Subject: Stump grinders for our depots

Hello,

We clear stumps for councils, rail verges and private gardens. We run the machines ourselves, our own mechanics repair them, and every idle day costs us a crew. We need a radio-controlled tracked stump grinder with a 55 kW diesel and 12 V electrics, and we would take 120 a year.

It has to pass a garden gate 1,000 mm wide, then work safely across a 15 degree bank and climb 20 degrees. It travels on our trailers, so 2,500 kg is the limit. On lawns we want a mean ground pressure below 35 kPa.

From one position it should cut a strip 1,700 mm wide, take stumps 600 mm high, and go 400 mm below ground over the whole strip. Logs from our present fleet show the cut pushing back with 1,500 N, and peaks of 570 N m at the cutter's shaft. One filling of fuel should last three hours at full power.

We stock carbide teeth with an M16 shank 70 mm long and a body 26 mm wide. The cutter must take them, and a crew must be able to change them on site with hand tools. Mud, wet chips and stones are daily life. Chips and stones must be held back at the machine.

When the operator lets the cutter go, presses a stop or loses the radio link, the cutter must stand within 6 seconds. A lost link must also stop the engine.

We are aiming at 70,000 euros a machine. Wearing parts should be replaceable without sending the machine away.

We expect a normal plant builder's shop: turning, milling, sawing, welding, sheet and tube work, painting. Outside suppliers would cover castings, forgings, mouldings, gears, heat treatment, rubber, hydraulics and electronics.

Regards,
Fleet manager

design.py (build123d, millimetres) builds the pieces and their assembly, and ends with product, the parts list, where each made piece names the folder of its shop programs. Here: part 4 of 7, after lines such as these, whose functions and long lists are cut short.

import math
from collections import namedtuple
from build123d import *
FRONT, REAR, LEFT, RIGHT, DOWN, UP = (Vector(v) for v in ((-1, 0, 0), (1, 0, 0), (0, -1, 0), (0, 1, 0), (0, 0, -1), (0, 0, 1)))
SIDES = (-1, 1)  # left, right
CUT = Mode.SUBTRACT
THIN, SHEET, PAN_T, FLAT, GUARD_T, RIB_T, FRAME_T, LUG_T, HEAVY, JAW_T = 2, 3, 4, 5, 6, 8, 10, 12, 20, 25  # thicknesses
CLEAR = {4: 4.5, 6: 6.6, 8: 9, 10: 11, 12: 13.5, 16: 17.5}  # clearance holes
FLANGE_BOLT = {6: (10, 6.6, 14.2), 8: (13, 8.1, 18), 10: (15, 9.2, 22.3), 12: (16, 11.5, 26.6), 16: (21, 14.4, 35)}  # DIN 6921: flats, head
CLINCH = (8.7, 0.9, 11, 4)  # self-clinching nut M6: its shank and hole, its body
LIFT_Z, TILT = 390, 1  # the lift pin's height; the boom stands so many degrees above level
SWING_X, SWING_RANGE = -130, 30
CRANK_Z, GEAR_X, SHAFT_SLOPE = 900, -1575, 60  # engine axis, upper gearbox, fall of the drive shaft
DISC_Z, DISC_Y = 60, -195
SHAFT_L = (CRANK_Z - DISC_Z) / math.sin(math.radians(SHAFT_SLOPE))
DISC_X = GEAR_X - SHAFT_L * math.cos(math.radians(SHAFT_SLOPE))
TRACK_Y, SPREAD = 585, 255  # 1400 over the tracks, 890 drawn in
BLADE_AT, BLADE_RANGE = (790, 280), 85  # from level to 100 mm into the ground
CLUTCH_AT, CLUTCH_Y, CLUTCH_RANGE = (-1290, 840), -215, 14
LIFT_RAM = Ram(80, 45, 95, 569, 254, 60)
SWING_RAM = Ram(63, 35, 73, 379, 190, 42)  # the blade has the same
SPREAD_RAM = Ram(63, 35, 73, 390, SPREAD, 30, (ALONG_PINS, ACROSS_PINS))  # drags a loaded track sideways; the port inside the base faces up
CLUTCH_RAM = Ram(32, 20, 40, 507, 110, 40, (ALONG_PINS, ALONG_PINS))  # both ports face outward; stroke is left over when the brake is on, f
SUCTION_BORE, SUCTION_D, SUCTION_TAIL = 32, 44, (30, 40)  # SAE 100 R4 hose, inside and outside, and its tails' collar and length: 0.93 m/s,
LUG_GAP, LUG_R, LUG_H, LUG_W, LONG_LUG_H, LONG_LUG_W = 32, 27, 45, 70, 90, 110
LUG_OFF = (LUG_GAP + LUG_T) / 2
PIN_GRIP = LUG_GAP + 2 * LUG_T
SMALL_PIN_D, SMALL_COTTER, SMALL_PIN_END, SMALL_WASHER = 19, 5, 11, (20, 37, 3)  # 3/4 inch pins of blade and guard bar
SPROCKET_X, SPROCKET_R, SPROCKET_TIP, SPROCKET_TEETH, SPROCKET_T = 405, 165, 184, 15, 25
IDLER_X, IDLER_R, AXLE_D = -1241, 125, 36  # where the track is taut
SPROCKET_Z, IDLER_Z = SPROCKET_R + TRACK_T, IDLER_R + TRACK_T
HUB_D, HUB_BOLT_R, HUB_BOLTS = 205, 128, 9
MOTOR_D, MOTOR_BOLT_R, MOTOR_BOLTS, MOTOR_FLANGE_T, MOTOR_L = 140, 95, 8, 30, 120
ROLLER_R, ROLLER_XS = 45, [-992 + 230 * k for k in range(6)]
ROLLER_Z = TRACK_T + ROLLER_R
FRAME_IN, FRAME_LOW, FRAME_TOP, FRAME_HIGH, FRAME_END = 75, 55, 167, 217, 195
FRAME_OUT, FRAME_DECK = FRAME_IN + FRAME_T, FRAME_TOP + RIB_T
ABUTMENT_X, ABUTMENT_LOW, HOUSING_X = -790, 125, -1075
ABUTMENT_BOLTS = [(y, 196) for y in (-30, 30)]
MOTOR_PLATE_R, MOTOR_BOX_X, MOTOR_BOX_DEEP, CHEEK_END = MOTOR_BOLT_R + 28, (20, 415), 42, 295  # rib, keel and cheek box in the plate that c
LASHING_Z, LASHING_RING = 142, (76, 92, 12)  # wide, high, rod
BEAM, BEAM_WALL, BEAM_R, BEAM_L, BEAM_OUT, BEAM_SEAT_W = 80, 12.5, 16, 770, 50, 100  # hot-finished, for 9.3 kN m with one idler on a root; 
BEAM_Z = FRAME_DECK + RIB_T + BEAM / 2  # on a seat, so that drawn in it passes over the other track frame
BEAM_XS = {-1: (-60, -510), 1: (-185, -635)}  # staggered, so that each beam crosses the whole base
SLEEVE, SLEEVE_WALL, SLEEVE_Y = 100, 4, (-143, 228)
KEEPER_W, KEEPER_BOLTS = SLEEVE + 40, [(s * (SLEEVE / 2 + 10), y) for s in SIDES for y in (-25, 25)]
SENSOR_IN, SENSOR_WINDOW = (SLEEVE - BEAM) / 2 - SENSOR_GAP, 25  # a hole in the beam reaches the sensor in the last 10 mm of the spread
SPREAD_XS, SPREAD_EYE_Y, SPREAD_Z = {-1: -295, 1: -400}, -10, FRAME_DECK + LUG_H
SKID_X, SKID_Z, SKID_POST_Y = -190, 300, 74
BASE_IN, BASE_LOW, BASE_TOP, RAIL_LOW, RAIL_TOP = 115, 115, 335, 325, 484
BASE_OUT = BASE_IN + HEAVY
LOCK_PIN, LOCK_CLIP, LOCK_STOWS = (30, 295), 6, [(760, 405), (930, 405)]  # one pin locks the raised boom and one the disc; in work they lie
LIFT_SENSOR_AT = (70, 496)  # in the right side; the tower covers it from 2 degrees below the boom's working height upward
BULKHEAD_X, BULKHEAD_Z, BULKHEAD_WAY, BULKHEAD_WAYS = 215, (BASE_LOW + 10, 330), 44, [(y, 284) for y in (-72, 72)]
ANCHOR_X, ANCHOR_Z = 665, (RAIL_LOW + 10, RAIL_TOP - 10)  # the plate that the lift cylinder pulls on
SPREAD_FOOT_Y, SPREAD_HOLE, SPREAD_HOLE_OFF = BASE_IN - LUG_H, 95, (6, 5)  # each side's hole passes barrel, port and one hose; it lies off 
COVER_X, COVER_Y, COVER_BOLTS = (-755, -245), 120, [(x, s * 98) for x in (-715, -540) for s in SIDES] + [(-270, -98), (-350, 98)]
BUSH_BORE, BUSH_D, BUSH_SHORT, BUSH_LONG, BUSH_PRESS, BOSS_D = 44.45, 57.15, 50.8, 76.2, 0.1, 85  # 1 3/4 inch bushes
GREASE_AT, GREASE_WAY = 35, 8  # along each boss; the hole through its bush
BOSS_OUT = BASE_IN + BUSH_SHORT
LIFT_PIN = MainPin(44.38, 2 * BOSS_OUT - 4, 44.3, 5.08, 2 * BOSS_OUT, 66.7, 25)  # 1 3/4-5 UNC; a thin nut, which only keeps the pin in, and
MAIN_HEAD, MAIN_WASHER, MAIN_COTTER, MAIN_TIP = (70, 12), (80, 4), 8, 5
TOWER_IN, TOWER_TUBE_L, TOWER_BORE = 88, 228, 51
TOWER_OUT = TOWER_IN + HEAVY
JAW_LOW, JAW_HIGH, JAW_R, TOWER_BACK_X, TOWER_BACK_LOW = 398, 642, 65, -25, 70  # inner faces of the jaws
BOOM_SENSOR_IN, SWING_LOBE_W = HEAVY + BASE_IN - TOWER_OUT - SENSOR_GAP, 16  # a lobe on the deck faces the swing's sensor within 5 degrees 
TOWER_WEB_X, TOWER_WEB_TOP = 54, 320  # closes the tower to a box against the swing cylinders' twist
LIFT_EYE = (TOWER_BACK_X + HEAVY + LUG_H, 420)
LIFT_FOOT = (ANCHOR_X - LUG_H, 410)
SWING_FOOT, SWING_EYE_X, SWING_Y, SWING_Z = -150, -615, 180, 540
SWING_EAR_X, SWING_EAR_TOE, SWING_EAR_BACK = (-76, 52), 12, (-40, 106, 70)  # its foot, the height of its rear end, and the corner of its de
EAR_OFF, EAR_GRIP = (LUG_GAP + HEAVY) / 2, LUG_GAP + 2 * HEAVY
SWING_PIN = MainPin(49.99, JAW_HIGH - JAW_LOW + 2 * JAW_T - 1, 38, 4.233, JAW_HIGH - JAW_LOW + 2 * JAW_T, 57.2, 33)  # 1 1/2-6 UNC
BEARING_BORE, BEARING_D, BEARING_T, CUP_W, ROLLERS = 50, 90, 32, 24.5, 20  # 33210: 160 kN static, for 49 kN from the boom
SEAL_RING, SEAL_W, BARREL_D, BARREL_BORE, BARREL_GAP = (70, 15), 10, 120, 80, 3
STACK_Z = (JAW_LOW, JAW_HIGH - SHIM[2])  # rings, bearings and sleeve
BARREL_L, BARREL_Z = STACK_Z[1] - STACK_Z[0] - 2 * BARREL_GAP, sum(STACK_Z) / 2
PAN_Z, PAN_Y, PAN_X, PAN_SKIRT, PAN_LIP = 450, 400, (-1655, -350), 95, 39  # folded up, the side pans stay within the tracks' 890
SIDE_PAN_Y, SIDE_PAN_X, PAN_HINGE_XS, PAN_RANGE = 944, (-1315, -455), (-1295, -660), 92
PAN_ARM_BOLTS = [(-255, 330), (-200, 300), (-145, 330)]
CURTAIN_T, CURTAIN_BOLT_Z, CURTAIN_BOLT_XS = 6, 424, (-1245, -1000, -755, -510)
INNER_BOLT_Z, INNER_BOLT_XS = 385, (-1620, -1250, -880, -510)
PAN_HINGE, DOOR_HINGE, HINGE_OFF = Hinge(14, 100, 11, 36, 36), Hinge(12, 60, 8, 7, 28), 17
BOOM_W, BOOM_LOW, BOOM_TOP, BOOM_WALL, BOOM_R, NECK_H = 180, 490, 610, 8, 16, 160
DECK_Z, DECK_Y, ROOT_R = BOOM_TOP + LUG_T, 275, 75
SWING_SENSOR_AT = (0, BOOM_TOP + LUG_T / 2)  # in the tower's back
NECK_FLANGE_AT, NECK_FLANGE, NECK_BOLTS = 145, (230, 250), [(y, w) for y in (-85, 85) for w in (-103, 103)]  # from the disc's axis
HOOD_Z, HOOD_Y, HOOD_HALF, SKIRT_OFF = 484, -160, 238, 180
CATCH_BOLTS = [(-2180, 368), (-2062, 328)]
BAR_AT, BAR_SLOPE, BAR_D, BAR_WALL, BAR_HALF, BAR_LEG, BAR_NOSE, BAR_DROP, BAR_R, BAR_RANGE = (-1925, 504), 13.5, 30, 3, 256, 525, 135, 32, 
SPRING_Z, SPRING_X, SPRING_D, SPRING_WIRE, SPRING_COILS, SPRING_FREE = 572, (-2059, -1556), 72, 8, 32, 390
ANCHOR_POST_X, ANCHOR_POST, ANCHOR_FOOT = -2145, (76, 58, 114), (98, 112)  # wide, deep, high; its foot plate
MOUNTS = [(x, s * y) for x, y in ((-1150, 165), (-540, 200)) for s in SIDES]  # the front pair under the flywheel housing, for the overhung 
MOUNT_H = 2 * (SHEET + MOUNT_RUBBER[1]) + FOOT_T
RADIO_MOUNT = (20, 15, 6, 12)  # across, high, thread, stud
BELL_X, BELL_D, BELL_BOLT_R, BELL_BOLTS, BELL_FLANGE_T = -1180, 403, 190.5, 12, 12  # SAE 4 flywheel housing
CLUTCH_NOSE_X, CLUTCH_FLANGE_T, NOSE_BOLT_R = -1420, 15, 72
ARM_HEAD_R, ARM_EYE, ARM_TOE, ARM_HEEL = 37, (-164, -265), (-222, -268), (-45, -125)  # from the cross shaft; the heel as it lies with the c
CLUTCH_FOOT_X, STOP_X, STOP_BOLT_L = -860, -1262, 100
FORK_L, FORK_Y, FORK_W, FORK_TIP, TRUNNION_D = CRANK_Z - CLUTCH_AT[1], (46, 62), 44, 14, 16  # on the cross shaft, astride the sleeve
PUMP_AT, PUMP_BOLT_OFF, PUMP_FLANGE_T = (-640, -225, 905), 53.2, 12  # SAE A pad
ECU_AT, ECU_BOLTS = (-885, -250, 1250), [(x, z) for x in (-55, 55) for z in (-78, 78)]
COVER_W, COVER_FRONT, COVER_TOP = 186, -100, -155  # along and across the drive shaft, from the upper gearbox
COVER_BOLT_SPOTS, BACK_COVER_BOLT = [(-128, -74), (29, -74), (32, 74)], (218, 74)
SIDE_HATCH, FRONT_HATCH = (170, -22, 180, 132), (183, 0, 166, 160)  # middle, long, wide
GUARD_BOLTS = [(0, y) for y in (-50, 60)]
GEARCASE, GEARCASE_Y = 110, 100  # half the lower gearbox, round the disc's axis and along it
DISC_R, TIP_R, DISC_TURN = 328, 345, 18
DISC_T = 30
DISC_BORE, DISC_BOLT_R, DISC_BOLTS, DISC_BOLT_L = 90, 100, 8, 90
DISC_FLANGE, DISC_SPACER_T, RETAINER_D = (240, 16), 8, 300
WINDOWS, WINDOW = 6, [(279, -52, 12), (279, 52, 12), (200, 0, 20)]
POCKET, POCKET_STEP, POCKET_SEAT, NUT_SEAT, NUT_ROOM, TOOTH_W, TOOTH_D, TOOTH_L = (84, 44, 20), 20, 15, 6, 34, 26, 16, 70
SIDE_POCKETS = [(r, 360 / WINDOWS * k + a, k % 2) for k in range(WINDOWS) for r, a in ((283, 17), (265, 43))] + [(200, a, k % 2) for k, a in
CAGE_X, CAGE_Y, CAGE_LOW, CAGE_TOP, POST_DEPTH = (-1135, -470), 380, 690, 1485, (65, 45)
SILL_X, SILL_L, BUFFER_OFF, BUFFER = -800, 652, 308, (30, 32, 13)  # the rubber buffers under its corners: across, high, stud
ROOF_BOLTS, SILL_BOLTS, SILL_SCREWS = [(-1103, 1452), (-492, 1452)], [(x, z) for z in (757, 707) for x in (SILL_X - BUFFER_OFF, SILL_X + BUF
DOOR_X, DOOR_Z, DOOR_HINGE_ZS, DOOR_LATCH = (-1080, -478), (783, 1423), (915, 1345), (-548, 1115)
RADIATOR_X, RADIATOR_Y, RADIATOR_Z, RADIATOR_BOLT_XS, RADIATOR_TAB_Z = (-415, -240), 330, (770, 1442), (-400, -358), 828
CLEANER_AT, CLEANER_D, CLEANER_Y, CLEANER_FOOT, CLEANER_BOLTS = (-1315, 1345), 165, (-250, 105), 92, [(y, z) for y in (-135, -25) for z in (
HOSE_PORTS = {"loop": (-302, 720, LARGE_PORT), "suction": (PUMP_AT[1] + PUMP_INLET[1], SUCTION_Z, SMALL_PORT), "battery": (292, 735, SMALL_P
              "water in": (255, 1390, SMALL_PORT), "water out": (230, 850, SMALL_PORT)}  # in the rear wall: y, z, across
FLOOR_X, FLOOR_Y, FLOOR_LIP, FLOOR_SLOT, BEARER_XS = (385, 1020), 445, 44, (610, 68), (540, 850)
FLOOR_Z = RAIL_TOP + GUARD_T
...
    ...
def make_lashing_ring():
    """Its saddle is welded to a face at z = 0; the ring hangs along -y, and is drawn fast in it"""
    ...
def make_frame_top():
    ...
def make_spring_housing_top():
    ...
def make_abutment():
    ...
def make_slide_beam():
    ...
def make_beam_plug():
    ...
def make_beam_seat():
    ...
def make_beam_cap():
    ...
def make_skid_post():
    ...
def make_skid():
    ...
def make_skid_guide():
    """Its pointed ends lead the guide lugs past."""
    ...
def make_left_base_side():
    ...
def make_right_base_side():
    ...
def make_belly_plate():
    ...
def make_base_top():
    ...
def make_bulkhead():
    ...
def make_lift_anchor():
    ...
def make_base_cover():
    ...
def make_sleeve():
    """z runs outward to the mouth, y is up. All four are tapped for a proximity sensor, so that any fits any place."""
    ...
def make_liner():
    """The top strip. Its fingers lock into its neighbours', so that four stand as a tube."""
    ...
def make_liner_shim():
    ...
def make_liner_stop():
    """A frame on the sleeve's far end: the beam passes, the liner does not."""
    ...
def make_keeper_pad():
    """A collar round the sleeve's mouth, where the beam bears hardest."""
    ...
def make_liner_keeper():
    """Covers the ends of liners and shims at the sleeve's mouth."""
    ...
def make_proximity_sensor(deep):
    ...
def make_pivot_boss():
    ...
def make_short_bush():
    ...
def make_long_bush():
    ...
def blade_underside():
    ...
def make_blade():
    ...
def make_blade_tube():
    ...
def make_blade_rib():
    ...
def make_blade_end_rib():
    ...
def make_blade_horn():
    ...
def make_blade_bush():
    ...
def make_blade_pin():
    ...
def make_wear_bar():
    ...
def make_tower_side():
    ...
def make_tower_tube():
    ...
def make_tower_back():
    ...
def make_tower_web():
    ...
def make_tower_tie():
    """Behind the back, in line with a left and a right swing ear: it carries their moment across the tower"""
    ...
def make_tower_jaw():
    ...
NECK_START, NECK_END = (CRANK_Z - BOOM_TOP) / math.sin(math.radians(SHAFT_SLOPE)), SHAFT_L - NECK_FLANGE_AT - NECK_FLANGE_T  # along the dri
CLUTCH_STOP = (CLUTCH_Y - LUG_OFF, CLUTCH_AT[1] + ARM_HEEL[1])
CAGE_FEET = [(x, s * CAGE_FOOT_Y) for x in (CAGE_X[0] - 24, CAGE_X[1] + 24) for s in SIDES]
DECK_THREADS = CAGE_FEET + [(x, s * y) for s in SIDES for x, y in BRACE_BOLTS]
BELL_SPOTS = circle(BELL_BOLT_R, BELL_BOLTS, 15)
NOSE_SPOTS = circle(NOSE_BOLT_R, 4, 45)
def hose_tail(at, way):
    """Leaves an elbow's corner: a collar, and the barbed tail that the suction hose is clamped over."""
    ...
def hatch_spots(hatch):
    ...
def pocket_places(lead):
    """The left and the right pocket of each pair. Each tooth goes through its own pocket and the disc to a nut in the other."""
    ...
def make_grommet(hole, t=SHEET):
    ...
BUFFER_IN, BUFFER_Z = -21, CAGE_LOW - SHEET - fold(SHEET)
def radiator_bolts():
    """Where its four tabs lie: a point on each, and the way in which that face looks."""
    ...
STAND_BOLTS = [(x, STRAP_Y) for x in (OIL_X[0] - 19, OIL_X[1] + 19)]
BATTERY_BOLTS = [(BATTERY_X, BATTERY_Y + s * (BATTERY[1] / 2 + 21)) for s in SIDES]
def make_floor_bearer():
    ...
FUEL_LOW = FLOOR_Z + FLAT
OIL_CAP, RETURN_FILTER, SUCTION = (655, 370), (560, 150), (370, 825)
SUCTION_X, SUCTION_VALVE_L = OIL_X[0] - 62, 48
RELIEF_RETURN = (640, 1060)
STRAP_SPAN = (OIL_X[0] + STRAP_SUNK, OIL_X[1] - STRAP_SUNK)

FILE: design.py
def make_oil_tank():
    (x0, x1), (y0, y1) = OIL_X, OIL_Y
    with BuildPart() as tank:
        Block(OIL_X, OIL_Y, (STAND_Z, OIL_TOP), 24)
        Block((x0 - 5, x1 + 5), (y1 - 4, y1 + 5), about(900, 10), mode=CUT)  # the mould's waist
        with BuildSketch(Plane.XZ.offset(-STRAP_Y)):
            Panel(OIL_X, (STAND_Z, OIL_TOP))
            Panel(STRAP_SPAN, (STAND_Z - 30, OIL_TOP - STRAP_SUNK), 22, mode=CUT)
        extrude(amount=STRAP_W / 2 + 0.4, both=True, mode=CUT)
        spun([(0, -2), (28, -2), (28, 45), (42, 45), (42, 102, 10), (0, 102)], (*OIL_CAP, OIL_TOP))  # breather cap
        spun([(0, -2), (62, -2), (62, 60), (68, 60), (68, 78), (50, 100, 12), (14, 104), (14, 122), (0, 122)], (*RETURN_FILTER, OIL_TOP))  # return filter
        Rod(12, (RETURN_FILTER[0] - 15, RETURN_FILTER[1] - 42, OIL_TOP + 38), FRONT, 40)
        Rod(42, (RETURN_FILTER[0] - 52, RETURN_FILTER[1] - 42, OIL_TOP + 38), FRONT, 24)  # its clogging gauge
        Block((x0 - 14, x0 + 2), about(385, 36), (1000, 1160), 6, Axis.X)  # sight gauge
        for z in (1015, 1145):
            hexagon(17, (x0 - 14, 385, z), FRONT, 6)
            hexagon(17, (x1 - 70, y1, z), RIGHT, 6)  # blanked inserts
        hexagon(64, (x0 + 2, *SUCTION), FRONT, 24)  # suction strainer
        Rod(SUCTION_D, (x0, *SUCTION), FRONT, x0 - SUCTION_X + 24)
        hexagon(50, (SUCTION_X, SUCTION[0] - 24, SUCTION[1]), LEFT, 46)  # shut-off valve
        Rod(SUCTION_D - 6, (SUCTION_X, *SUCTION), LEFT, 50)
        Rod(12, (SUCTION_X, SUCTION[0] - 47, SUCTION[1]), DOWN, 42)
        Block(about(SUCTION_X, 18), (SUCTION[0] - 57, SUCTION[0] + 45), (SUCTION[1] - 44, SUCTION[1] - 39), 6, Axis.Z)  # its lever
        hose_tail((SUCTION_X, SUCTION[0] - SUCTION_VALVE_L, SUCTION[1]), LEFT)
        hexagon(32, (RELIEF_RETURN[0], y0 + 2, RELIEF_RETURN[1]), LEFT, 14)  # the relief valve's return, under the oil's level
        Block((x0 + 8, x1 - 8), (y0 + 6, y1 - 8), (STAND_Z + 6, OIL_TOP - 8), 18, mode=CUT)
    return tank.part


def hat(span, high, foot):
    """The line of a strap that goes over something; the metal lies outside it."""
    return [(span[0] - foot, 0), (span[0], 0), (span[0], high), (span[1], high), (span[1], 0), (span[1] + foot, 0)]


TANK_STRAP = hat(STRAP_SPAN, OIL_TOP - STRAP_SUNK + PAD_SQUEEZED - STAND_Z, 33)


def make_tank_strap():
    with BuildPart() as strap:
        with BuildSketch(Plane.XZ):
            Folded(TANK_STRAP, SHEET, STRAP_R)
        extrude(amount=STRAP_W / 2, both=True)
        bore(CLEAR[8], [(x, 0, 0) for x, _ in STAND_BOLTS], UP, SHEET)
    return strap.part


def make_strap_pad():
    with BuildPart() as pad:
        Block(about(0, STRAP_PAD[0]), about(0, STRAP_PAD[1]), (-STRAP_PAD[2], 0))
    return pad.part


POST_HOLE_ZS = (*COOLER_BOLT_ZS, *(FILTER_AT[1] + z for z, _ in BLOCK_BOLTS))


def make_cooler_post():
    """The mitred top lets the radiator pass at full lift and swing."""
    with BuildPart() as post:
        extrude(Plane.XY.offset(POST_Z[0]) * tube_section(POST, POST, POST_WALL, 2 * POST_WALL), POST_Z[1] - POST_Z[0] + POST)
        split(bisect_by=Plane(Location((0, 0, POST_Z[1]), (0, -POST_MITRE, 0))), keep=Keep.BOTTOM)
        bore(FOOT_SLEEVE[0] + 0.25, [(0, -POST, z) for z in POST_BOLT_ZS], RIGHT, 2 * POST)
        bore(HEAD_SLEEVE[0] + 0.25, [(-POST, 0, z) for z in POST_HOLE_ZS], REAR, 2 * POST)
    return post.part


def make_foot_sleeve():
    return cut_tube(*FOOT_SLEEVE, POST)


def make_head_sleeve():
    return cut_tube(*HEAD_SLEEVE, POST)


COOLER_X = POST_X + POST / 2


def make_cooler_core():
    with BuildPart() as core:
        Block((COOLER_X, COOLER_X + COOLER_T), about(0, 2 * COOLER_Y), COOLER_Z, 4, Axis.X)
        with BuildSketch(Plane.YZ.offset(COOLER_X)):
            with Locations((0, sum(COOLER_Z) / 2)):
                with GridLocations(0, 17, 1, 15):
                    Rectangle(2 * BASE_OUT - 6, 10)
        extrude(amount=10, mode=CUT)
        for s, z in zip(SIDES, (COOLER_Z[0] + 70, COOLER_Z[1] - 40)):  # oil ports with their elbows
            Rod(34, (COOLER_X + 36, s * (COOLER_Y - 2), z), RIGHT * s, 52)
            Rod(30, (COOLER_X + 36, s * (COOLER_Y + 32), z), DOWN, 80)
        bore(8, [(COOLER_X, s * POST_Y, z) for s in SIDES for z in COOLER_BOLT_ZS], REAR, 20)
    return core.part


def make_cooler_fan():
    x, z = COOLER_X + COOLER_T, sum(COOLER_Z) / 2 + 5
    with BuildPart() as fan:
        Block((x, x + 52), about(0, 2 * COOLER_Y - 20), (COOLER_Z[0] + 15, COOLER_Z[1]), 10, Axis.X)
        spun([(0, 50), (128, 50), (122, 74), (52, 80), (48, 110, 8), (0, 110)], (x, 0, z), REAR)
        for r in (66, 86, 106):  # the finger guard's rings
            spun([(r, 62), (r + 12, 62), (r + 12, 90), (r, 90)], (x, 0, z), REAR, CUT)
    return fan.part


def make_pressure_filter():
    """Its head bolts to a face at z = 0; x points down."""
    with BuildPart() as unit:
        Block(about(0, 84), about(0, 76), (0, 84), 8, Axis.Z)
        spun([(0, 40), (36, 40), (36, 190, 20), (0, 190)], (0, 0, 44), REAR)
        bore(8, [(*p, 0) for p in BLOCK_BOLTS], UP, 20)
    return unit.part


def make_relief_valve():
    """Bolts to a face at z = 0; x points down. The pump's oil passes along y, and the tank port faces +z."""
    long, wide, deep = RELIEF_BLOCK
    with BuildPart() as valve:
        Block(about(0, long), about(0, wide), (0, deep), 3, Axis.Z)
        hexagon(27, (-long / 2, 0, deep / 2), FRONT, 32)  # cartridge
        hexagon(17, (-long / 2 - 32, 0, deep / 2), FRONT, 20)  # the cap over its setting screw
        bore(8, [(*p, 0) for p in BLOCK_BOLTS], UP, 20)
    return valve.part


# ================================================================ control box
BOX_LINE = [(BOX_X[0] + BOX_FOOT, FLOOR_Z), (BOX_X[0], FLOOR_Z), (BOX_X[0], BOX_TOP), (BOX_X[1], BOX_EAVE)]
BOX_SLOPE = math.degrees(math.atan2(BOX_TOP - BOX_EAVE, BOX_X[1] - BOX_X[0]))
STOP_PLACE, AERIAL_PLACE = (Pos(x, y, BOX_TOP - (x - BOX_X[0]) * math.tan(math.radians(BOX_SLOPE))) * Rot(0, BOX_SLOPE, 0) for x, y in (STOP_AT, AERIAL_AT))


def shifted(spots, at):
    return [(at[0] + a, at[1] + b) for a, b in spots]


VALVE_SPOTS = [spot for at in VALVES for spot in shifted(VALVE_BOLTS, at)]


def make_box_wall():
    """Foot, front and sloping top in one."""
    x, (y, z, wide, high) = BOX_X[0], HOSE_WINDOW
    with BuildPart() as wall:
        with BuildSketch(Plane.XZ):
            Folded(BOX_LINE[::-1], SHEET)
        extrude(amount=BOX_Y - SHEET, both=True)
        Block((x, x + SHEET), about(y, wide), about(z, high), WINDOW_R, Axis.X, mode=CUT)
        for d, spots in ((CLEAR[8], VALVE_SPOTS + shifted(BLOCK_BOLTS, MANIFOLD_AT)), (CLEAR[6], shifted(RADIO_SPOTS, RADIO_AT) + shifted(BOARD_EARS, BOARD_AT))):
            bore(d, [(x, *p) for p in spots], REAR, SHEET)
        bore(CLEAR[10], [(*p, FLOOR_Z) for p in BOX_BOLTS[:2]], UP, SHEET)
        bore(PANEL_HOLE, [STOP_PLACE.position, AERIAL_PLACE.position], -STOP_PLACE.z_axis.direction, SHEET)
    return wall.part


def make_edge_trim():
    (_, _, wide, high), (leg, wall) = HOSE_WINDOW, TRIM
    with BuildPart() as trim:
        extrude(tube_section(wide + 2 * leg, high + 2 * leg, leg + wall, WINDOW_R + leg), SHEET / 2 + wall, both=True)
        extrude(tube_section(wide + 4 * leg, high + 4 * leg, 2 * leg, WINDOW_R + 2 * leg), SHEET / 2, both=True, mode=CUT)
    return trim.part


def make_box_side():
    with BuildPart() as side:
        with BuildSketch(Plane.XZ):
            Outline((BOX_X[0], FLOOR_Z), (BOX_X[1], FLOOR_Z), (BOX_X[1], BOX_EAVE), (BOX_X[0], BOX_TOP, fold(SHEET)))
            Holes(BOX_SCREWS, CLEAR[6])
        extrude(amount=SHEET / 2, both=True)
    return side.part


def make_box_frame():
    x, (ys, zs) = BOX_X[1], BOX_OPENING
    with BuildPart() as frame:
        with BuildSketch(Plane.XZ):
            top, (back, rise) = BOX_EAVE - SHEET / math.cos(math.radians(BOX_SLOPE)), polar(25, BOX_SLOPE)
            Folded([(x - BOX_FOOT, FLOOR_Z), (x, FLOOR_Z), (x, top), (x - back, top + rise)], SHEET)
        extrude(amount=BOX_Y - SHEET, both=True)
        for s in SIDES:
            Block((x - SHEET, x), (s * ys[0], s * ys[1]), zs, 12, Axis.X, mode=CUT)
        bore(CLEAR[10], [(*p, FLOOR_Z) for p in BOX_BOLTS[2:]], UP, SHEET)
        bore(CLINCH[0], [(x, *p) for p in DOOR_STOPS], FRONT, SHEET)
    return frame.part


def make_box_door():
    with BuildPart() as door:
        with BuildSketch(Plane.YZ):
            Panel(*BOX_DOOR, 8)
            Holes([BOX_LATCH], PANEL_HOLE)
        extrude(amount=SHEET / 2, both=True)
    return door.part


def make_dash():
    with BuildPart() as dash:
        with BuildSketch(Plane.XZ.offset(-DASH_Y[0])):
            Folded([(BOX_X[0] + SHEET, DASH_Z[0]), (DASH_X, DASH_Z[0]), (DASH_X, DASH_Z[1])], SHEET)
        extrude(amount=DASH_Y[0] - DASH_Y[1])
        bore(PANEL_HOLE, [(DASH_X, *p) for p in (DISPLAY_AT, KEY_AT, SOCKET_AT)], FRONT, SHEET)
    return dash.part


def panel_stem(deep):
    """The threaded barrel of a 22 mm panel unit, whose front bears on z = 0."""
    Rod(22, (0, 0, 0), DOWN, 13)
    Rod(19, (0, 0, 0), DOWN, deep)


def make_stop_button():
    with BuildPart() as body:
        Rod(29.5, (0, 0, 0), UP, 11)
        panel_stem(47)
    return body.part


def make_stop_head():
    with BuildPart() as head:
        spun([(0, 11), (9, 11), (9, 20), (20, 20, 1.5), (20, 39, 9), (0, 39)])
    return head.part


def make_key_switch():
    with BuildPart() as switch:
        Rod(29.5, (0, 0, 0), UP, 12)
        Block(about(0, 22), about(0, 3), (11, 36), 1)
        panel_stem(47)
    return switch.part


def make_power_socket():
    with BuildPart() as socket:
        Rod(32, (0, 0, 0), UP, 8)
        panel_stem(45)
    return socket.part

def make_display():
    with BuildPart() as display:
        Block(about(0, 118), about(0, 90), (0, 26), 10, Axis.Z)
        Block(about(0, 92), (-20, 34), (24, 26), mode=CUT)
        Rod(11, [(x, -33, 26) for x in (-36, -12, 12, 36)], UP, 2)
        panel_stem(30)
    return display.part


def make_valve_bank():
    """Inlet, three working sections and end plate; each section has two coils, two ports and a hand lever. z = 0 is the wall."""
    with BuildPart() as bank:
        Block(about(0, 240), about(0, 100), (0, 80), 5, Axis.Z)
        for x in (-SECTION, 0, SECTION):
            Block(about(x, 44), about(0, 112), (2, 92), 3, Axis.Z)
            Rod(38, (x, -86, 45), RIGHT, 172)
            Rod(22, [(x, s * WORK_PORT[0], WORK_PORT[1]) for s in SIDES], DOWN, 16)
            Rod(8, (x, 48, 90), UP, 70)
            Rod(18, (x, 48, 150), UP, 22)
        bore(8, [(*p, 0) for p in VALVE_BOLTS], UP, 20)
    return bank.part


def make_clutch_manifold():
    with BuildPart() as block:
        Block(about(0, MANIFOLD[0]), about(0, MANIFOLD[1]), (0, MANIFOLD[2]), 3, Axis.Z)
        Rod(36, (0, 0, MANIFOLD[2]), UP, 55)  # the reducing valve's coil
        for s in SIDES:
            hexagon(24, (-MANIFOLD[0] / 2, s * 18, 55), FRONT, 35)  # sequence valve, and the orifice with its check valve
        bore(8, [(*p, 0) for p in BLOCK_BOLTS], UP, 20)
    return block.part


def make_receiver():
    with BuildPart() as receiver:
        Block(about(0, 215), about(0, 115), (0, 4), 8, Axis.Z)
        Block(about(0, 160), about(0, 110), (1, 62), 8)
        Rod(14, (55, 50, 35), RIGHT, 20)  # the aerial's socket
        bore(CLEAR[6], [(*p, 0) for p in RADIO_SPOTS], UP, 4)
    return receiver.part


def make_relay_board():
    with BuildPart() as board:
        with BuildSketch():
            Rectangle(*BOARD[:2])
            Holes(BOARD_SPOTS, 4.3)
        extrude(amount=BOARD[2])
    return board.part


def make_board_box():
    """z = 0 is the wall. The membranes of its cable entries are left off"""
    wide, high, deep = BOARD_BOX
    with BuildPart() as box:
        Block(about(0, wide), about(0, high), (0, deep), 8, Axis.Z)
        Block(about(0, 2 * BOARD_EARS[1][0] + 20), about(0, 30), (0, 4), 8, Axis.Z)
        for x, y in TERMINALS.values():
            Rod(ENTRY_D + 5, (x, math.copysign(high / 2, y), ENTRY_RISE), RIGHT * math.copysign(1, y), 4)
        Block(about(0, wide - 2 * SHEET), about(0, high - 2 * SHEET), (SHEET, deep), 5, Axis.Z, mode=CUT)
        Rod(12, [(*p, 0) for p in LID_SPOTS], UP, deep)
        Rod(9, [(*p, 0) for p in BOARD_SPOTS], UP, BOARD_RISE)
        for x, y in TERMINALS.values():
            bore(ENTRY_D, (x, 0, ENTRY_RISE), RIGHT * math.copysign(1, y), high)
        bore(4, [(*p, deep) for p in LID_SPOTS], DOWN, 14)
        bore(4, [(*p, BOARD_RISE) for p in BOARD_SPOTS], DOWN, 9)
        bore(CLEAR[6], [(*p, 0) for p in BOARD_EARS], UP, 4)
    return box.part


def make_board_lid():
    with BuildPart() as lid:
        with BuildSketch():
            RectangleRounded(*BOARD_BOX[:2], 8)
            Holes(LID_SPOTS, CLEAR[4])
        extrude(amount=LID_T)
    return lid.part


def make_aerial():
    d, high = AERIAL
    with BuildPart() as aerial:
        spun([(0, 0), (d / 2, 0), (d / 2 - 4, high, 12), (0, high)])
        panel_stem(20)
    return aerial.part


def make_transmitter():
    """Two joysticks, a row of switches, a screen and the stop button, between two handles."""
    long, wide, high = TRANSMITTER
    with BuildPart() as console:
        Block(about(0, long), about(0, wide), (0, high), 12)
        for s in SIDES:
            Block((s * (long / 2 - 14), s * (long / 2 + 45)), about(0, wide - 20), (high - 34, high - 8), 10, Axis.Z)
            Block((s * (long / 2 + 2), s * (long / 2 + 33)), about(0, wide - 44), (0, high), 6, Axis.Z, mode=CUT)
            spun([(0, 0), (18, 0), (6, 14), (6, 24), (10, 27), (10, 40, 5), (0, 40)], (s * 66, 22, high))
        Rod(7, [(x, -30, high) for x in range(-66, 67, 22)], UP, 24)
        Block(about(0, 70), about(22, 44), (high - 2, high), mode=CUT)
        spun([(0, 0), (9, 0), (9, 10), (16, 10), (16, 22, 6), (0, 22)], (-55, -wide / 2, high - 24), LEFT)
    return console.part


def make_board_screw(length):
    with BuildPart() as screw:
        spun([(0, -length), (2, -length), (2, 0), (4, 0), (4, 3.1, 1.5), (0, 3.1)])
    return screw.part


def make_battery():
    deep, wide, high = BATTERY
    with BuildPart() as battery:
        Block(about(0, deep), about(0, wide), (0, high - POLE[1]), 4)
        Rod(POLE[0], [(*p, high) for p in POLES], DOWN, POLE[1])
    return battery.part


def make_main_fuse():
    """A pole clamp with a cube fuse on its stud, and a blade fuse for the socket; z = 0 is the pole's top."""
    with BuildPart() as holder:
        Block((-15, FUSE_OFF + 10), (-FUSE_OFF - 12, 15), (-16, 0), 5, Axis.Z)
        for y in (0, -FUSE_OFF):
            Block(about(FUSE_OFF, 20), about(y, 20), (0, 12), 2, Axis.Z)
        bore(POLE[0], (0, 0, 0), DOWN, 16)
    return holder.part


def make_battery_tray():
    half = BATTERY[0] / 2 + 0.5 + THIN
    with BuildPart() as tray:
        with BuildSketch(Plane.XZ):
            Folded([(-half, 30), (-half, 0), (half, 0), (half, 30)], THIN)
        extrude(amount=BATTERY[1] / 2 - 4, both=True)
    return tray.part


def make_battery_pad():
    with BuildPart() as pad:
        with BuildSketch():
            RectangleRounded(BATTERY[0] - 4, BATTERY[1] - 10, 8)
        extrude(amount=CURTAIN_T)
    return pad.part


def make_battery_strap():
    with BuildPart() as strap:
        with BuildSketch(Plane.YZ):
            Folded(hat(about(0, BATTERY[1] + 1), BATTERY_STRAP_H, 36), SHEET)
        extrude(amount=STRAP_W / 2, both=True)
        bore(CLEAR[10], [(0, y - BATTERY_Y, 0) for _, y in BATTERY_BOLTS], UP, SHEET)
    return strap.part


# ================================================================ places
WORLD = Location()
BOOM = Pos(0, 0, LIFT_Z) * Rot(0, TILT, 0)  # tower, pans and boom
SHAFT = BOOM * Pos(GEAR_X, 0, CRANK_Z) * Rot(0, 180 - SHAFT_SLOPE, 0)  # x runs down the drive shaft
HEAD = SHAFT * Pos(SHAFT_L, 0, 0)
DISC = BOOM * Pos(DISC_X, DISC_Y, DISC_Z) * Rot(90, 0, 0) * Rot(0, 0, DISC_TURN)
BAR = BOOM * Pos(BAR_AT[0], HOOD_Y, BAR_AT[1]) * Rot(0, -BAR_SLOPE, 0)
ARM = BOOM * Pos(CLUTCH_AT[0], CLUTCH_Y, CLUTCH_AT[1])
FLIP = Rot(180, 0, 0)
HAND = {-1: "left", 1: "right"}


def facing(at, way, across=None):
    """A place whose z points along the way."""
    return Location(Plane(Vector(at), x_dir=across, z_dir=way))


def point(frame, *at):
    return (frame * Pos(*at)).position


def heading(frame, way):
    return point(frame, *way) - frame.position


def handed(frame, s):
    """A piece drawn for the right side, turned about z for the left."""
    return frame * Rot(0, 0, 90 - 90 * s)


def on_track(s, x, out, z):
    return Vector(x, s * (TRACK_Y + out), z)


def lug_pair(foot, stands, pin):
    return [facing(Vector(foot) + pin * (s * LUG_OFF), pin, stands.cross(pin)) for s in SIDES]


def ram_places(ram, foot, eye, pin):
    along = (eye - foot).normalized()
    barrel = facing(foot, along.cross(pin), along)
    return barrel, barrel * Pos((eye - foot).length - ram.closed, 0, 0)


BOOM_UP, BOOM_FRONT, DOWN_SHAFT, BEHIND_SHAFT = heading(BOOM, UP), heading(BOOM, FRONT), heading(SHAFT, REAR), heading(SHAFT, UP)
Link = namedtuple("Link", "ram foot eye pin")
RAMS = {
    "lift": Link(LIFT_RAM, Vector(LIFT_FOOT[0], 0, LIFT_FOOT[1]), point(BOOM, LIFT_EYE[0], 0, LIFT_EYE[1]), LEFT),
    **{f"{HAND[s]} swing": Link(SWING_RAM, point(BOOM, SWING_FOOT, s * SWING_Y, SWING_Z), point(BOOM, SWING_EYE_X, s * SWING_Y, SWING_Z), BOOM_UP * s) for s in SIDES},
    "blade": Link(SWING_RAM, Vector(BLADE_FOOT[0], 0, BLADE_FOOT[1]), Vector(BLADE_EYE[0], 0, BLADE_EYE[1]), RIGHT),
    "clutch": Link(CLUTCH_RAM, point(BOOM, CLUTCH_FOOT_X, CLUTCH_Y, BOOM_TOP - LONG_LUG_H), point(ARM, ARM_EYE[0], 0, ARM_EYE[1]), LEFT),
    **{f"{HAND[s]} spread": Link(SPREAD_RAM, Vector(SPREAD_XS[s], -s * SPREAD_FOOT_Y, SPREAD_Z), on_track(s, SPREAD_XS[s], SPREAD_EYE_Y, SPREAD_Z), UP) for s in SIDES},
}
BARRELS, RODS = ({name: ram_places(*link)[k] for name, link in RAMS.items()} for k in (0, 1))
PIN_WAYS = {"lift": (LEFT, LEFT), "left swing": (BOOM_UP, BOOM_UP), "right swing": (BOOM_UP, BOOM_UP), "blade": (LEFT, LEFT), "clutch": (LEFT, LEFT), "left spread": (UP, FRONT), "right spread": (UP, FRONT)}
EAR_ROOTS = {s: heading(BOOM, (sum(SWING_EAR_X) / 2 - SWING_FOOT, s * (TOWER_OUT - SWING_Y), 0)).normalized() for s in SIDES}
PIN_ROOTS = {"lift": (REAR, BOOM_FRONT), **{f"{HAND[s]} swing": (EAR_ROOTS[s], LEFT * s) for s in SIDES}, "blade": (FRONT, UP)}  # the working pins: on which side each has its stop
EAR_PINS = [f"{HAND[s]} swing foot" for s in SIDES]


def pin_grip(key):
    return EAR_GRIP if key in EAR_PINS else PIN_GRIP


PINS = {f"{name} {end}": facing(at + way * (pin_grip(f"{name} {end}") / 2), way, root and root.cross(way))
        for name, link in RAMS.items() for end, at, way, root in zip(("foot", "eye"), link[1:3], PIN_WAYS[name], PIN_ROOTS.get(name, (None, None)))}
STOPPED_PINS = [key for key in PINS if key.rpartition(" ")[0] in PIN_ROOTS]
TOE = ARM * Pos(ARM_TOE[0], 0, ARM_TOE[1])
PINS["spring"] = facing(point(TOE, 0, -PIN_GRIP / 2, 0), LEFT)
LUG_PINS = [key for key in PINS if key not in EAR_PINS]
SHORT_LUGS = [*lug_pair((ANCHOR_X, 0, LIFT_FOOT[1]), FRONT, RIGHT),
              *[at for s in SIDES for at in lug_pair((SPREAD_XS[s], -s * BASE_IN, SPREAD_Z), RIGHT * s, UP)],
              *[at for s in SIDES for at in lug_pair(on_track(s, SPREAD_XS[s], SPREAD_EYE_Y, FRAME_DECK), UP, REAR)],
              *[BOOM * at for at in lug_pair((TOWER_BACK_X + HEAVY, 0, LIFT_EYE[1]), REAR, RIGHT)]]
LONG_LUGS = [*[BOOM * at for at in lug_pair((CLUTCH_FOOT_X, CLUTCH_Y, BOOM_TOP), DOWN, RIGHT)], *lug_pair((BULKHEAD_X + HEAVY, 0, BLADE_FOOT[1]), REAR, RIGHT)]
SWING_LUGS = [BOOM * at for s in SIDES for at in lug_pair((SWING_EYE_X, s * (BOOM_W / 2 + HEAVY), SWING_Z), RIGHT * s, UP * s)[::s]]

WHEELS = {s: facing(on_track(s, SPROCKET_X, 0, SPROCKET_Z), RIGHT * s, REAR) for s in SIDES}
ROLLER_PLACES = [facing(on_track(s, x, 0, ROLLER_Z), RIGHT * s) for s in SIDES for x in ROLLER_XS]
SLEEVES = [facing((x, 0, BEAM_Z), RIGHT * s, FRONT * s) for s in SIDES for x in BEAM_XS[s]]
BEAMS = [facing(on_track(s, x, BEAM_OUT, BEAM_Z), LEFT * s, FRONT * s) for s in SIDES for x in BEAM_XS[s]]
MOUTHS, LINERS = [at * Pos(0, 0, SLEEVE_Y[1]) for at in SLEEVES], [at * Rot(0, 0, 90 * k) for at in SLEEVES for k in range(4)]
SPREAD_SENSORS = [at * facing((SLEEVE / 2, 0, 0), REAR) for at in SLEEVES[::3]]
BOOM_SENSORS = [facing((LIFT_SENSOR_AT[0], BASE_OUT, LIFT_SENSOR_AT[1]), RIGHT), BOOM * facing((TOWER_BACK_X + HEAVY, *SWING_SENSOR_AT), REAR)]
LOCK_PINS = [facing((x, BASE_OUT, z), RIGHT, UP) for x, z in LOCK_STOWS]
BOSSES = [facing((0, s * BASE_IN, LIFT_Z), RIGHT * s, UP) for s in SIDES]
NIPPLES = [BOOM * facing((BOSS_D / 2, 0, 0), REAR), BOOM * facing((SWING_X, -BARREL_D / 2, BARREL_Z), LEFT), *[at * facing((BOSS_D / 2, 0, GREASE_AT), REAR) for at in BOSSES],
           *[facing((BLADE_AT[0] - BLADE_NOSE, y, BLADE_AT[1]), FRONT) for y in BLADE_RIB_YS]]
LIFT_PIN_PLACE = facing((0, BOSS_OUT, LIFT_Z), RIGHT, REAR)
SWING_PIN_PLACE = BOOM * Pos(SWING_X, 0, JAW_LOW - JAW_T) * FLIP
STACK_ENDS = [BOOM * Pos(SWING_X, 0, STACK_Z[0]), BOOM * Pos(SWING_X, 0, STACK_Z[1]) * FLIP]  # z points into the barrel
BEARINGS = [face * Pos(0, 0, SEAL_RING[1] + BEARING_T) * FLIP for face in STACK_ENDS]
BLADE_PIN_PLACE = facing((BLADE_AT[0], 0, BLADE_AT[1]), LEFT, FRONT)
BAR_PIN_PLACE = BAR * facing((0, 0, 0), LEFT, UP)
CROSS_SHAFT = ARM * facing((0, 0, 0), LEFT, UP)
TRUNNION = point(BOOM, CLUTCH_AT[0], -sum(FORK_Y) / 2, CRANK_Z)
SPADE = BOOM * facing((ANCHOR_POST_X, CLUTCH_Y, SPRING_Z), FRONT, UP)
STOP_BOLT = BOOM * facing((CLUTCH_AT[0] + ARM_HEEL[0] + FLANGE_BOLT[12][1], *CLUTCH_STOP), FRONT)
PUMP = BOOM * facing(PUMP_AT, FRONT, UP)
ECU = BOOM * facing(ECU_AT, LEFT, REAR)
CLEANER = BOOM * Pos(CLEANER_AT[0], 0, CLEANER_AT[1])
HATCHES = [SHAFT * facing((SIDE_HATCH[0], -COVER_W / 2, SIDE_HATCH[1]), LEFT, REAR), SHAFT * facing((FRONT_HATCH[0], FRONT_HATCH[1], COVER_FRONT), DOWN, REAR)]
HOLDER_PLACE = facing((FUEL_X[0] - FRAME_T, *HOLDER_AT), FRONT, LEFT)
TRAY = Pos(BATTERY_X, BATTERY_Y, FLOOR_Z)
RELIEF_PLACE, FILTER_PLACE = (facing((COOLER_X, s * POST_Y, FILTER_AT[1]), REAR, DOWN) for s in SIDES)
POCKETS = [at for lead in (False, True) for side in pocket_places(lead) for at in side]
TEETH = [DISC * at * Pos(POCKET_STEP, 0, POCKET_SEAT) * Rot(0, 0, 180 * inner) for at, inner in zip(POCKETS, 2 * [inner for *_, inner in SIDE_POCKETS] + 2 * WINDOWS * [0])]
SIDE_TEETH = 2 * len(SIDE_POCKETS)
DISC_SPOTS = [DISC * Pos(*p, DISC_T / 2 + FRAME_T) for p in circle(DISC_BOLT_R, DISC_BOLTS)]
DISC_GRIP = FRAME_T + DISC_T + DISC_SPACER_T + DISC_FLANGE[1]

PAN_HINGES = [BOOM * facing((x, s * PAN_Y, PAN_Z + PAN_HINGE.leaf / 2), way, RIGHT * s) for s in SIDES for x, way in zip(PAN_HINGE_XS, (REAR, FRONT))]  # x points along the moving leaf
DOOR_HINGES = [*[BOOM * Pos(DOOR_X[0] - HINGE_OFF, s * (CAGE_Y + DOOR_HINGE.fixed), z) for s in SIDES for z in DOOR_HINGE_ZS],
               *[facing((BOX_X[1] + DOOR_HINGE.fixed, s * (BOX_DOOR[0][1] + HINGE_OFF), z), UP, LEFT * s) for s in SIDES for z in BOX_HINGE_ZS]]
HINGE_FEET = [at * Rot(0, 0, -90 * s) for at, s in zip(DOOR_HINGES, 2 * (-1, -1, 1, 1))]
LATCHES = [*[BOOM * facing((DOOR_LATCH[0], s * (CAGE_Y + SHEET), DOOR_LATCH[1]), RIGHT * s, REAR) for s in SIDES], *[facing((BOX_X[1] + SHEET, s * BOX_LATCH[0], BOX_LATCH[1]), REAR, LEFT * s) for s in SIDES]]
CURTAIN_SPOTS = {s: [BOOM * facing((x, s * (SIDE_PAN_Y + CURTAIN_T), CURTAIN_BOLT_Z), RIGHT * s, UP) for x in CURTAIN_BOLT_XS] for s in SIDES}
ON_WASHER = Pos(0, 0, 2)
SILLS = [handed(BOOM * Pos(SILL_X, s * CAGE_Y), s) for s in SIDES]
BUFFERS = [at * Pos(s * BUFFER_OFF, BUFFER_IN, BUFFER_Z) * FLIP for at in SILLS for s in SIDES]
MOUNT_HALVES = [BOOM * Pos(*p, DECK_Z) * half for half in (WORLD, Pos(0, 0, MOUNT_H) * FLIP) for p in MOUNTS]


def in_box(at, off=0.0):
    return facing((BOX_X[0] + SHEET + off, *at), REAR, RIGHT)


def on_dash(at):
    return facing((DASH_X, *at), REAR, RIGHT)


RADIO_MOUNTS = [in_box(p) for p in shifted(RADIO_SPOTS, RADIO_AT)]
RADIO_PLATES = RADIO_MOUNTS + [at * Pos(0, 0, RADIO_MOUNT[1]) * FLIP for at in RADIO_MOUNTS]
PANEL_UNITS = [STOP_PLACE, on_dash(DISPLAY_AT), on_dash(KEY_AT), on_dash(SOCKET_AT), AERIAL_PLACE]


def under(place, depth):
    return place * Pos(0, 0, -depth) * FLIP


def row(frame, spots, way):
    return [frame * facing(spot, way) for spot in spots]


def grommets(hole):
    return row(BOOM, [(CAGE_X[1] - SHEET / 2, y, z) for y, z, d in HOSE_PORTS.values() if d == hole], REAR)


def both_sides(frame, spots, y):
    """Bolts at (x, z) on the two faces that lie y to each side."""
    return [frame * facing((x, s * y, z), RIGHT * s) for s in SIDES for x, z in spots]


# Each bolted joint: thread, bolt length (0: a stud is there), where the heads bear, and how far under them a nut lies (0: tapped).
Bolting = namedtuple("Bolting", "d length places grip", defaults=(0,))
BOLTED = {
    **{f"{HAND[s]} sprocket": Bolting(12, 40, [WHEELS[s] * Pos(*p, SPROCKET_T / 2) for p in circle(HUB_BOLT_R, HUB_BOLTS)]) for s in SIDES},
    **{f"{HAND[s]} motor": Bolting(12, 35, [WHEELS[s] * Pos(*p, -FRAME_OUT) * FLIP for p in circle(MOTOR_BOLT_R, MOTOR_BOLTS, 22.5)]) for s in SIDES},
    **{f"{HAND[s]} rollers": Bolting(12, 30, both_sides(Pos(0, s * TRACK_Y), [(x, ROLLER_Z) for x in ROLLER_XS], FRAME_OUT)) for s in SIDES},
    **{f"{HAND[s]} tensioner": Bolting(10, 35, row(WORLD, [on_track(s, ABUTMENT_X + HEAVY, *p) for p in ABUTMENT_BOLTS], REAR)) for s in SIDES},
    "keepers": Bolting(8, 20, [at * Pos(*p, GUARD_T) for at in MOUTHS for p in KEEPER_BOLTS]),
    "base cover": Bolting(8, 16, row(WORLD, [(*p, BASE_TOP + LUG_T + SHEET) for p in COVER_BOLTS], UP)),
    "wear bar": Bolting(12, 35, row(WORLD, [(*p, BLADE[2][1] + FRAME_T) for p in WEAR_BOLTS], UP), BLADE_T + FRAME_T),
    "pan arms": Bolting(16, 30, both_sides(BOOM, PAN_ARM_BOLTS, TOWER_OUT + LUG_T)),
    "inner curtains": Bolting(8, 25, both_sides(BOOM, [(x, INNER_BOLT_Z) for x in INNER_BOLT_XS], PAN_Y + CURTAIN_T + SHEET), SHEET + CURTAIN_T + PAN_T),
    **{f"{HAND[s]} curtain": Bolting(8, 25, [at * ON_WASHER for at in CURTAIN_SPOTS[s][2:]], 2 + CURTAIN_T + PAN_T) for s in SIDES},
    **{f"{HAND[s]} cord eyes": Bolting(8, 0, [at * ON_WASHER for at in CURTAIN_SPOTS[s][:2]], 2 + CURTAIN_T + PAN_T) for s in SIDES},
    "front mounts": Bolting(12, 90, row(BOOM, [(*p, BOOM_TOP) for p in MOUNTS[:2]], DOWN), LUG_T + MOUNT_H),
    "rear mounts": Bolting(12, 90, row(BOOM, [(*p, DECK_Z + MOUNT_H) for p in MOUNTS[2:]], UP), LUG_T + MOUNT_H),
    "bell": Bolting(10, 30, row(BOOM, [(BELL_X - BELL_FLANGE_T, y, CRANK_Z + z) for y, z in BELL_SPOTS], FRONT)),
    "upper gearbox": Bolting(10, 30, row(BOOM, [(CLUTCH_NOSE_X + CLUTCH_FLANGE_T, y, CRANK_Z + z) for y, z in NOSE_SPOTS], REAR)),
    "pump": Bolting(10, 30, [PUMP * Pos(s * PUMP_BOLT_OFF, 0, PUMP_FLANGE_T) for s in SIDES]),
    "controller": Bolting(6, 16, [ECU * Pos(*p, 4) for p in ECU_BOLTS]),
    "lower gearbox": Bolting(16, 40, row(SHAFT, [(NECK_END, *p) for p in NECK_BOLTS], FRONT)),
    "gearbox guard": Bolting(12, 25, [HEAD * facing((u, y, s * (GEARCASE + RIB_T)), UP * s) for s in SIDES for u, y in GUARD_BOLTS]),
    "clutch stop": Bolting(12, STOP_BOLT_L, [STOP_BOLT], STOP_X + HEAVY - CLUTCH_AT[0] - ARM_HEEL[0] - FLANGE_BOLT[12][1]),
    "stop lock": Bolting(12, 0, [BOOM * facing((STOP_X + HEAVY, *CLUTCH_STOP), REAR)], HEAVY),
    "spade bolt": Bolting(12, 0, [under(SPADE, GUARD_T)], GUARD_T),
    "spade lock": Bolting(12, 0, [SPADE], GUARD_T),
    "wheel catch": Bolting(10, 16, row(BOOM, [(x, HOOD_Y - SKIRT_OFF - GUARD_T / 2, z) for x, z in CATCH_BOLTS], LEFT)),
    "shaft cover": Bolting(12, 20, both_sides(SHAFT, COVER_BOLT_SPOTS, COVER_W / 2)),
    "back cover": Bolting(6, 12, both_sides(SHAFT, [BACK_COVER_BOLT], COVER_W / 2)),
    "hatches": Bolting(6, 12, [at * Pos(*p, SHEET) for at, size in zip(HATCHES, (SIDE_HATCH, FRONT_HATCH)) for p in hatch_spots((0, 0, *size[2:]))]),
    "cage feet": Bolting(10, 16, row(BOOM, [(*p, DECK_Z + SHEET) for p in CAGE_FEET], UP)),
    "roof": Bolting(6, 12, both_sides(BOOM, ROOF_BOLTS, CAGE_Y + SHEET)),
    "sills": Bolting(8, 16, both_sides(BOOM, SILL_BOLTS, CAGE_Y + SHEET), 2 * SHEET),
    "sill stiffeners": Bolting(8, 16, both_sides(BOOM, SILL_SCREWS, CAGE_Y + SHEET), 2 * SHEET),
    "braces": Bolting(10, 16, row(BOOM, [(*p, DECK_Z + SHEET) for p in DECK_THREADS[len(CAGE_FEET):]], UP)),

    **{f"{HAND[s]} buffers": Bolting(8, 0, BUFFERS[s + 1:s + 3], SHEET) for s in SIDES},
    "radiator": Bolting(10, 20, [BOOM * facing(at + REAR * x + way * FLAT, way) for at, way in radiator_bolts() for x in RADIATOR_BOLT_XS]),
    "air cleaner": Bolting(8, 20, row(CLEANER, [(CLEANER_FOOT + PAN_T, *p) for p in CLEANER_BOLTS], REAR)),
    "posts": Bolting(12, 60, both_sides(WORLD, [(POST_X, z) for z in POST_BOLT_ZS], BASE_OUT + POST)),
    "cooler": Bolting(8, 55, row(WORLD, [(POST_X - POST / 2, s * POST_Y, z) for s in SIDES for z in COOLER_BOLT_ZS], FRONT)),
    "pressure filter": Bolting(8, 55, [FILTER_PLACE * Pos(*p, -POST) * FLIP for p in BLOCK_BOLTS]),
    "relief valve": Bolting(8, 55, [RELIEF_PLACE * Pos(*p, -POST) * FLIP for p in BLOCK_BOLTS]),
    "floor": Bolting(12, 30, row(WORLD, [(*p, FLOOR_Z) for p in FLOOR_BOLTS], UP)),
    "fuel tank": Bolting(10, 25, row(WORLD, [(*p, FUEL_LOW) for p in FUEL_BOLTS], UP), FLAT + GUARD_T),
    "manual holder": Bolting(6, 12, [HOLDER_PLACE * Pos(0, z, 4) for z in HOLDER_BOLTS]),
    "tank strap": Bolting(8, 20, row(WORLD, [(*p, STAND_Z + SHEET) for p in STAND_BOLTS], UP), SHEET + FLAT),
    "box": Bolting(10, 25, row(WORLD, [(*p, FLOOR_Z + SHEET) for p in BOX_BOLTS], UP), SHEET + GUARD_T),
    "battery strap": Bolting(10, 25, row(WORLD, [(*p, FLOOR_Z + SHEET) for p in BATTERY_BOLTS], UP), SHEET + GUARD_T),
    "valves": Bolting(8, 20, row(WORLD, [(BOX_X[0], *p) for p in VALVE_SPOTS + shifted(BLOCK_BOLTS, MANIFOLD_AT)], FRONT)),
    "radio mounts": Bolting(6, 0, RADIO_PLATES[:4], SHEET),
    "receiver": Bolting(6, 0, RADIO_PLATES[4:], 4),
    "board box": Bolting(6, 16, [in_box(p, 4) for p in shifted(BOARD_EARS, BOARD_AT)], 4 + SHEET),
    "box sides": Bolting(6, 12, both_sides(WORLD, BOX_SCREWS, BOX_Y), SHEET),
    "door stops": Bolting(6, 12, row(WORLD, [(BOX_X[1], *p) for p in DOOR_STOPS], REAR)),
}
BOLT_SIZES = sorted({joint[:2] for joint in BOLTED.values() if joint.length})


def bolts(d, length):
    bolt = make_flange_bolt(d, length)
    return [at * bolt for joint in BOLTED.values() if joint[:2] == (d, length) for at in joint.places]


def nuts(d):
    nut = make_flange_nut(d)
    return [under(at, joint.grip) * nut for joint in BOLTED.values() if joint.d == d and joint.grip for at in joint.places]


def each(piece, places):
    return [at * piece for at in places]


if __name__ == "__main__":
    assembly = Compound(children=[
        Pos(0, -BASE_IN - HEAVY / 2) * make_left_base_side(),  # Left base side-1
        Pos(0, BASE_IN + HEAVY / 2) * make_right_base_side(),  # Right base side-1
        WORLD * make_belly_plate(),  # Belly plate-1
        Pos(BULKHEAD_X, 0) * make_bulkhead(),  # Bulkhead-1
        Pos(ANCHOR_X, 0) * make_lift_anchor(),  # Lift anchor-1
        *each(make_floor_bearer(), [handed(Pos(x, 0, RAIL_TOP), s) for s in SIDES for x in BEARER_XS]),  # Floor bearer
        *each(make_sleeve(), SLEEVES),  # Sleeve
        *each(make_liner(), LINERS),  # Liner
        *each(make_liner_shim(), LINERS),  # Liner shim
        *each(make_liner_stop(), [at * Pos(0, 0, SLEEVE_Y[0]) for at in SLEEVES]),  # Liner stop
        *each(make_keeper_pad(), MOUTHS),  # Keeper pad
        *each(make_liner_keeper(), MOUTHS),  # Liner keeper
        *each(make_proximity_sensor(SENSOR_IN), SPREAD_SENSORS),  # Proximity sensor
        *each(make_proximity_sensor(BOOM_SENSOR_IN), BOOM_SENSORS),  # Boom sensor
        *each(make_lock_pin(), LOCK_PINS),  # Lock pin
        *each(make_lock_clip(), [at * Pos(0, 0, -LOCK_CLIP_AT) for at in LOCK_PINS]),  # Lock clip
        *each(make_pivot_boss(), BOSSES),  # Pivot boss
        *each(make_short_bush(), BOSSES),  # Short bush
        *each(make_grommet(BULKHEAD_WAY, HEAVY), row(WORLD, [(BULKHEAD_X + HEAVY / 2, *p) for p in BULKHEAD_WAYS], REAR)),  # Bulkhead grommet
        Pos(0, 0, BASE_TOP) * make_base_top(),  # Base top-1
        Pos(0, 0, BASE_TOP + LUG_T) * make_base_cover(),  # Base cover-1
        *each(make_short_lug(), SHORT_LUGS),  # Short lug
        *each(make_long_lug(), LONG_LUGS),  # Long lug

        *each(make_inner_frame_plate(), [Pos(on_track(s, 0, -FRAME_IN - FRAME_T / 2, 0)) for s in SIDES]),  # Inner frame plate
        *each(make_outer_frame_plate(), [Pos(on_track(s, 0, FRAME_IN + FRAME_T / 2, 0)) for s in SIDES]),  # Outer frame plate
        Pos(0, -TRACK_Y) * make_left_motor_rib(),  # Left motor rib-1
        Pos(0, TRACK_Y) * make_right_motor_rib(),  # Right motor rib-1
        *each(make_motor_keel(), [Pos(on_track(s, 0, -FRAME_OUT - MOTOR_BOX_DEEP / 2, 0)) for s in SIDES]),  # Motor keel
        *each(make_motor_cheek(), [Pos(on_track(s, 0, -FRAME_OUT - MOTOR_BOX_DEEP - RIB_T / 2, 0)) for s in SIDES]),  # Motor cheek
        *each(make_lashing_ring(), [facing(on_track(s, ROLLER_XS[-1], FRAME_OUT, LASHING_Z), RIGHT * s, FRONT * s) for s in SIDES]),  # Lashing ring
        *each(make_abutment(), [Pos(on_track(s, ABUTMENT_X, 0, 0)) for s in SIDES]),  # Abutment
        *each(make_frame_top(), [Pos(on_track(s, 0, 0, FRAME_TOP)) for s in SIDES]),  # Frame top
        *each(make_spring_housing_top(), [Pos(on_track(s, 0, 0, FRAME_HIGH)) for s in SIDES]),  # Spring housing top
        *each(make_beam_seat(), [handed(Pos(on_track(s, x, 0, FRAME_DECK)), s) for s in SIDES for x in BEAM_XS[s]]),  # Beam seat
        *each(make_slide_beam(), BEAMS),  # Slide beam
        *each(make_beam_plug(), [at * Pos(0, 0, BEAM_L) for at in BEAMS]),  # Beam plug
        *each(make_beam_cap(), [Pos(on_track(s, x, BEAM_OUT + RIB_T / 2, FRAME_DECK)) for s in SIDES for x in BEAM_XS[s]]),  # Beam cap
        *each(make_skid_post(), [Pos(on_track(s, SKID_X, SKID_POST_Y, 0)) for s in SIDES]),  # Skid post
        *each(make_skid(), [Pos(on_track(s, SKID_X, 0, SKID_Z)) for s in SIDES]),  # Skid
        *each(make_skid_guide(), [Pos(on_track(s, SKID_X, 0, SKID_Z)) for s in SIDES]),  # Skid guide
        *each(make_tensioner(), [Pos(on_track(s, IDLER_X, 0, IDLER_Z)) for s in SIDES]),  # Tensioner
        *each(make_idler(), [facing(on_track(s, IDLER_X, 0, IDLER_Z), RIGHT) for s in SIDES]),  # Idler
        *each(make_roller_axle(), ROLLER_PLACES),  # Roller axle
        *each(make_roller(), ROLLER_PLACES),  # Roller
        *each(make_track_motor(), WHEELS.values()),  # Track motor
        *each(make_track_hub(), WHEELS.values()),  # Track hub
        *each(make_sprocket(), WHEELS.values()),  # Sprocket
        *each(make_track(), [Pos(0, s * TRACK_Y) for s in SIDES]),  # Track

        WORLD * make_blade(),  # Blade-1
        facing((BLADE_TUBE_X, 0, blade_underside()[2][1] - BLADE_TUBE[1] / 2), LEFT, REAR) * make_blade_tube(),  # Blade tube-1
        *each(make_blade_rib(), [Pos(0, y) for y in BLADE_RIB_YS]),  # Blade rib
        *each(make_blade_end_rib(), [Pos(0, s * BLADE_END_Y) for s in SIDES]),  # Blade end rib
        *each(make_blade_horn(), [Pos(0, s * LUG_OFF) for s in SIDES]),  # Blade horn
        *each(make_blade_bush(), [facing((BLADE_AT[0], y - LUG_T / 2, BLADE_AT[1]), RIGHT, FRONT) for y in BLADE_RIB_YS]),  # Blade bush
        Pos(0, 0, BLADE[2][1]) * make_wear_bar(),  # Wear bar-1
        BLADE_PIN_PLACE * make_blade_pin(),  # Blade pin-1
        *each(make_washer(*SMALL_WASHER), both_sides(WORLD, [BLADE_AT], BLADE_PIN_GRIP / 2 - SMALL_WASHER[2])),  # Blade washer

        *each(make_tower_side(), [BOOM * Pos(0, s * (TOWER_IN + HEAVY / 2)) for s in SIDES]),  # Tower side
        BOOM * Pos(TOWER_BACK_X, 0) * make_tower_back(),  # Tower back-1
        BOOM * Pos(TOWER_WEB_X, 0) * make_tower_web(),  # Tower web-1
        *each(make_tower_tie(), [BOOM * Pos(0, 0, SWING_Z + k * EAR_OFF) for k in SIDES]),  # Tower tie
        *each(make_tower_jaw(), [BOOM * Pos(SWING_X, 0, z) for z in (JAW_LOW - JAW_T, JAW_HIGH)]),  # Tower jaw
        BOOM * Rot(90, 0, 0) * make_tower_tube(),  # Tower tube-1
        *each(make_long_bush(), both_sides(BOOM, [(0, 0)], TOWER_TUBE_L / 2 - BUSH_LONG)),  # Long bush
        *each(make_swing_ear(), [BOOM * Pos(0, s * TOWER_OUT, SWING_Z + k * EAR_OFF) * Rot(90 - 90 * s, 0, 0) for s in SIDES for k in SIDES]),  # Swing ear
        LIFT_PIN_PLACE * make_lift_pin(),  # Lift pin-1
        under(LIFT_PIN_PLACE, LIFT_PIN.grip) * make_washer(45, *MAIN_WASHER),  # Lift washer-1
        under(LIFT_PIN_PLACE, LIFT_PIN.grip + MAIN_WASHER[1]) * Rot(0, 0, 30) * make_castle_nut(LIFT_PIN),  # Lift nut-1
        under(LIFT_PIN_PLACE, main_cotter_at(LIFT_PIN)) * make_castle_split_pin(LIFT_PIN),  # Lift split pin-1
        SWING_PIN_PLACE * make_swing_pin(),  # Swing pin-1
        under(SWING_PIN_PLACE, SWING_PIN.grip) * make_washer(39, *MAIN_WASHER),  # Swing washer-1
        under(SWING_PIN_PLACE, SWING_PIN.grip + MAIN_WASHER[1]) * Rot(0, 0, 30) * make_castle_nut(SWING_PIN),  # Swing nut-1
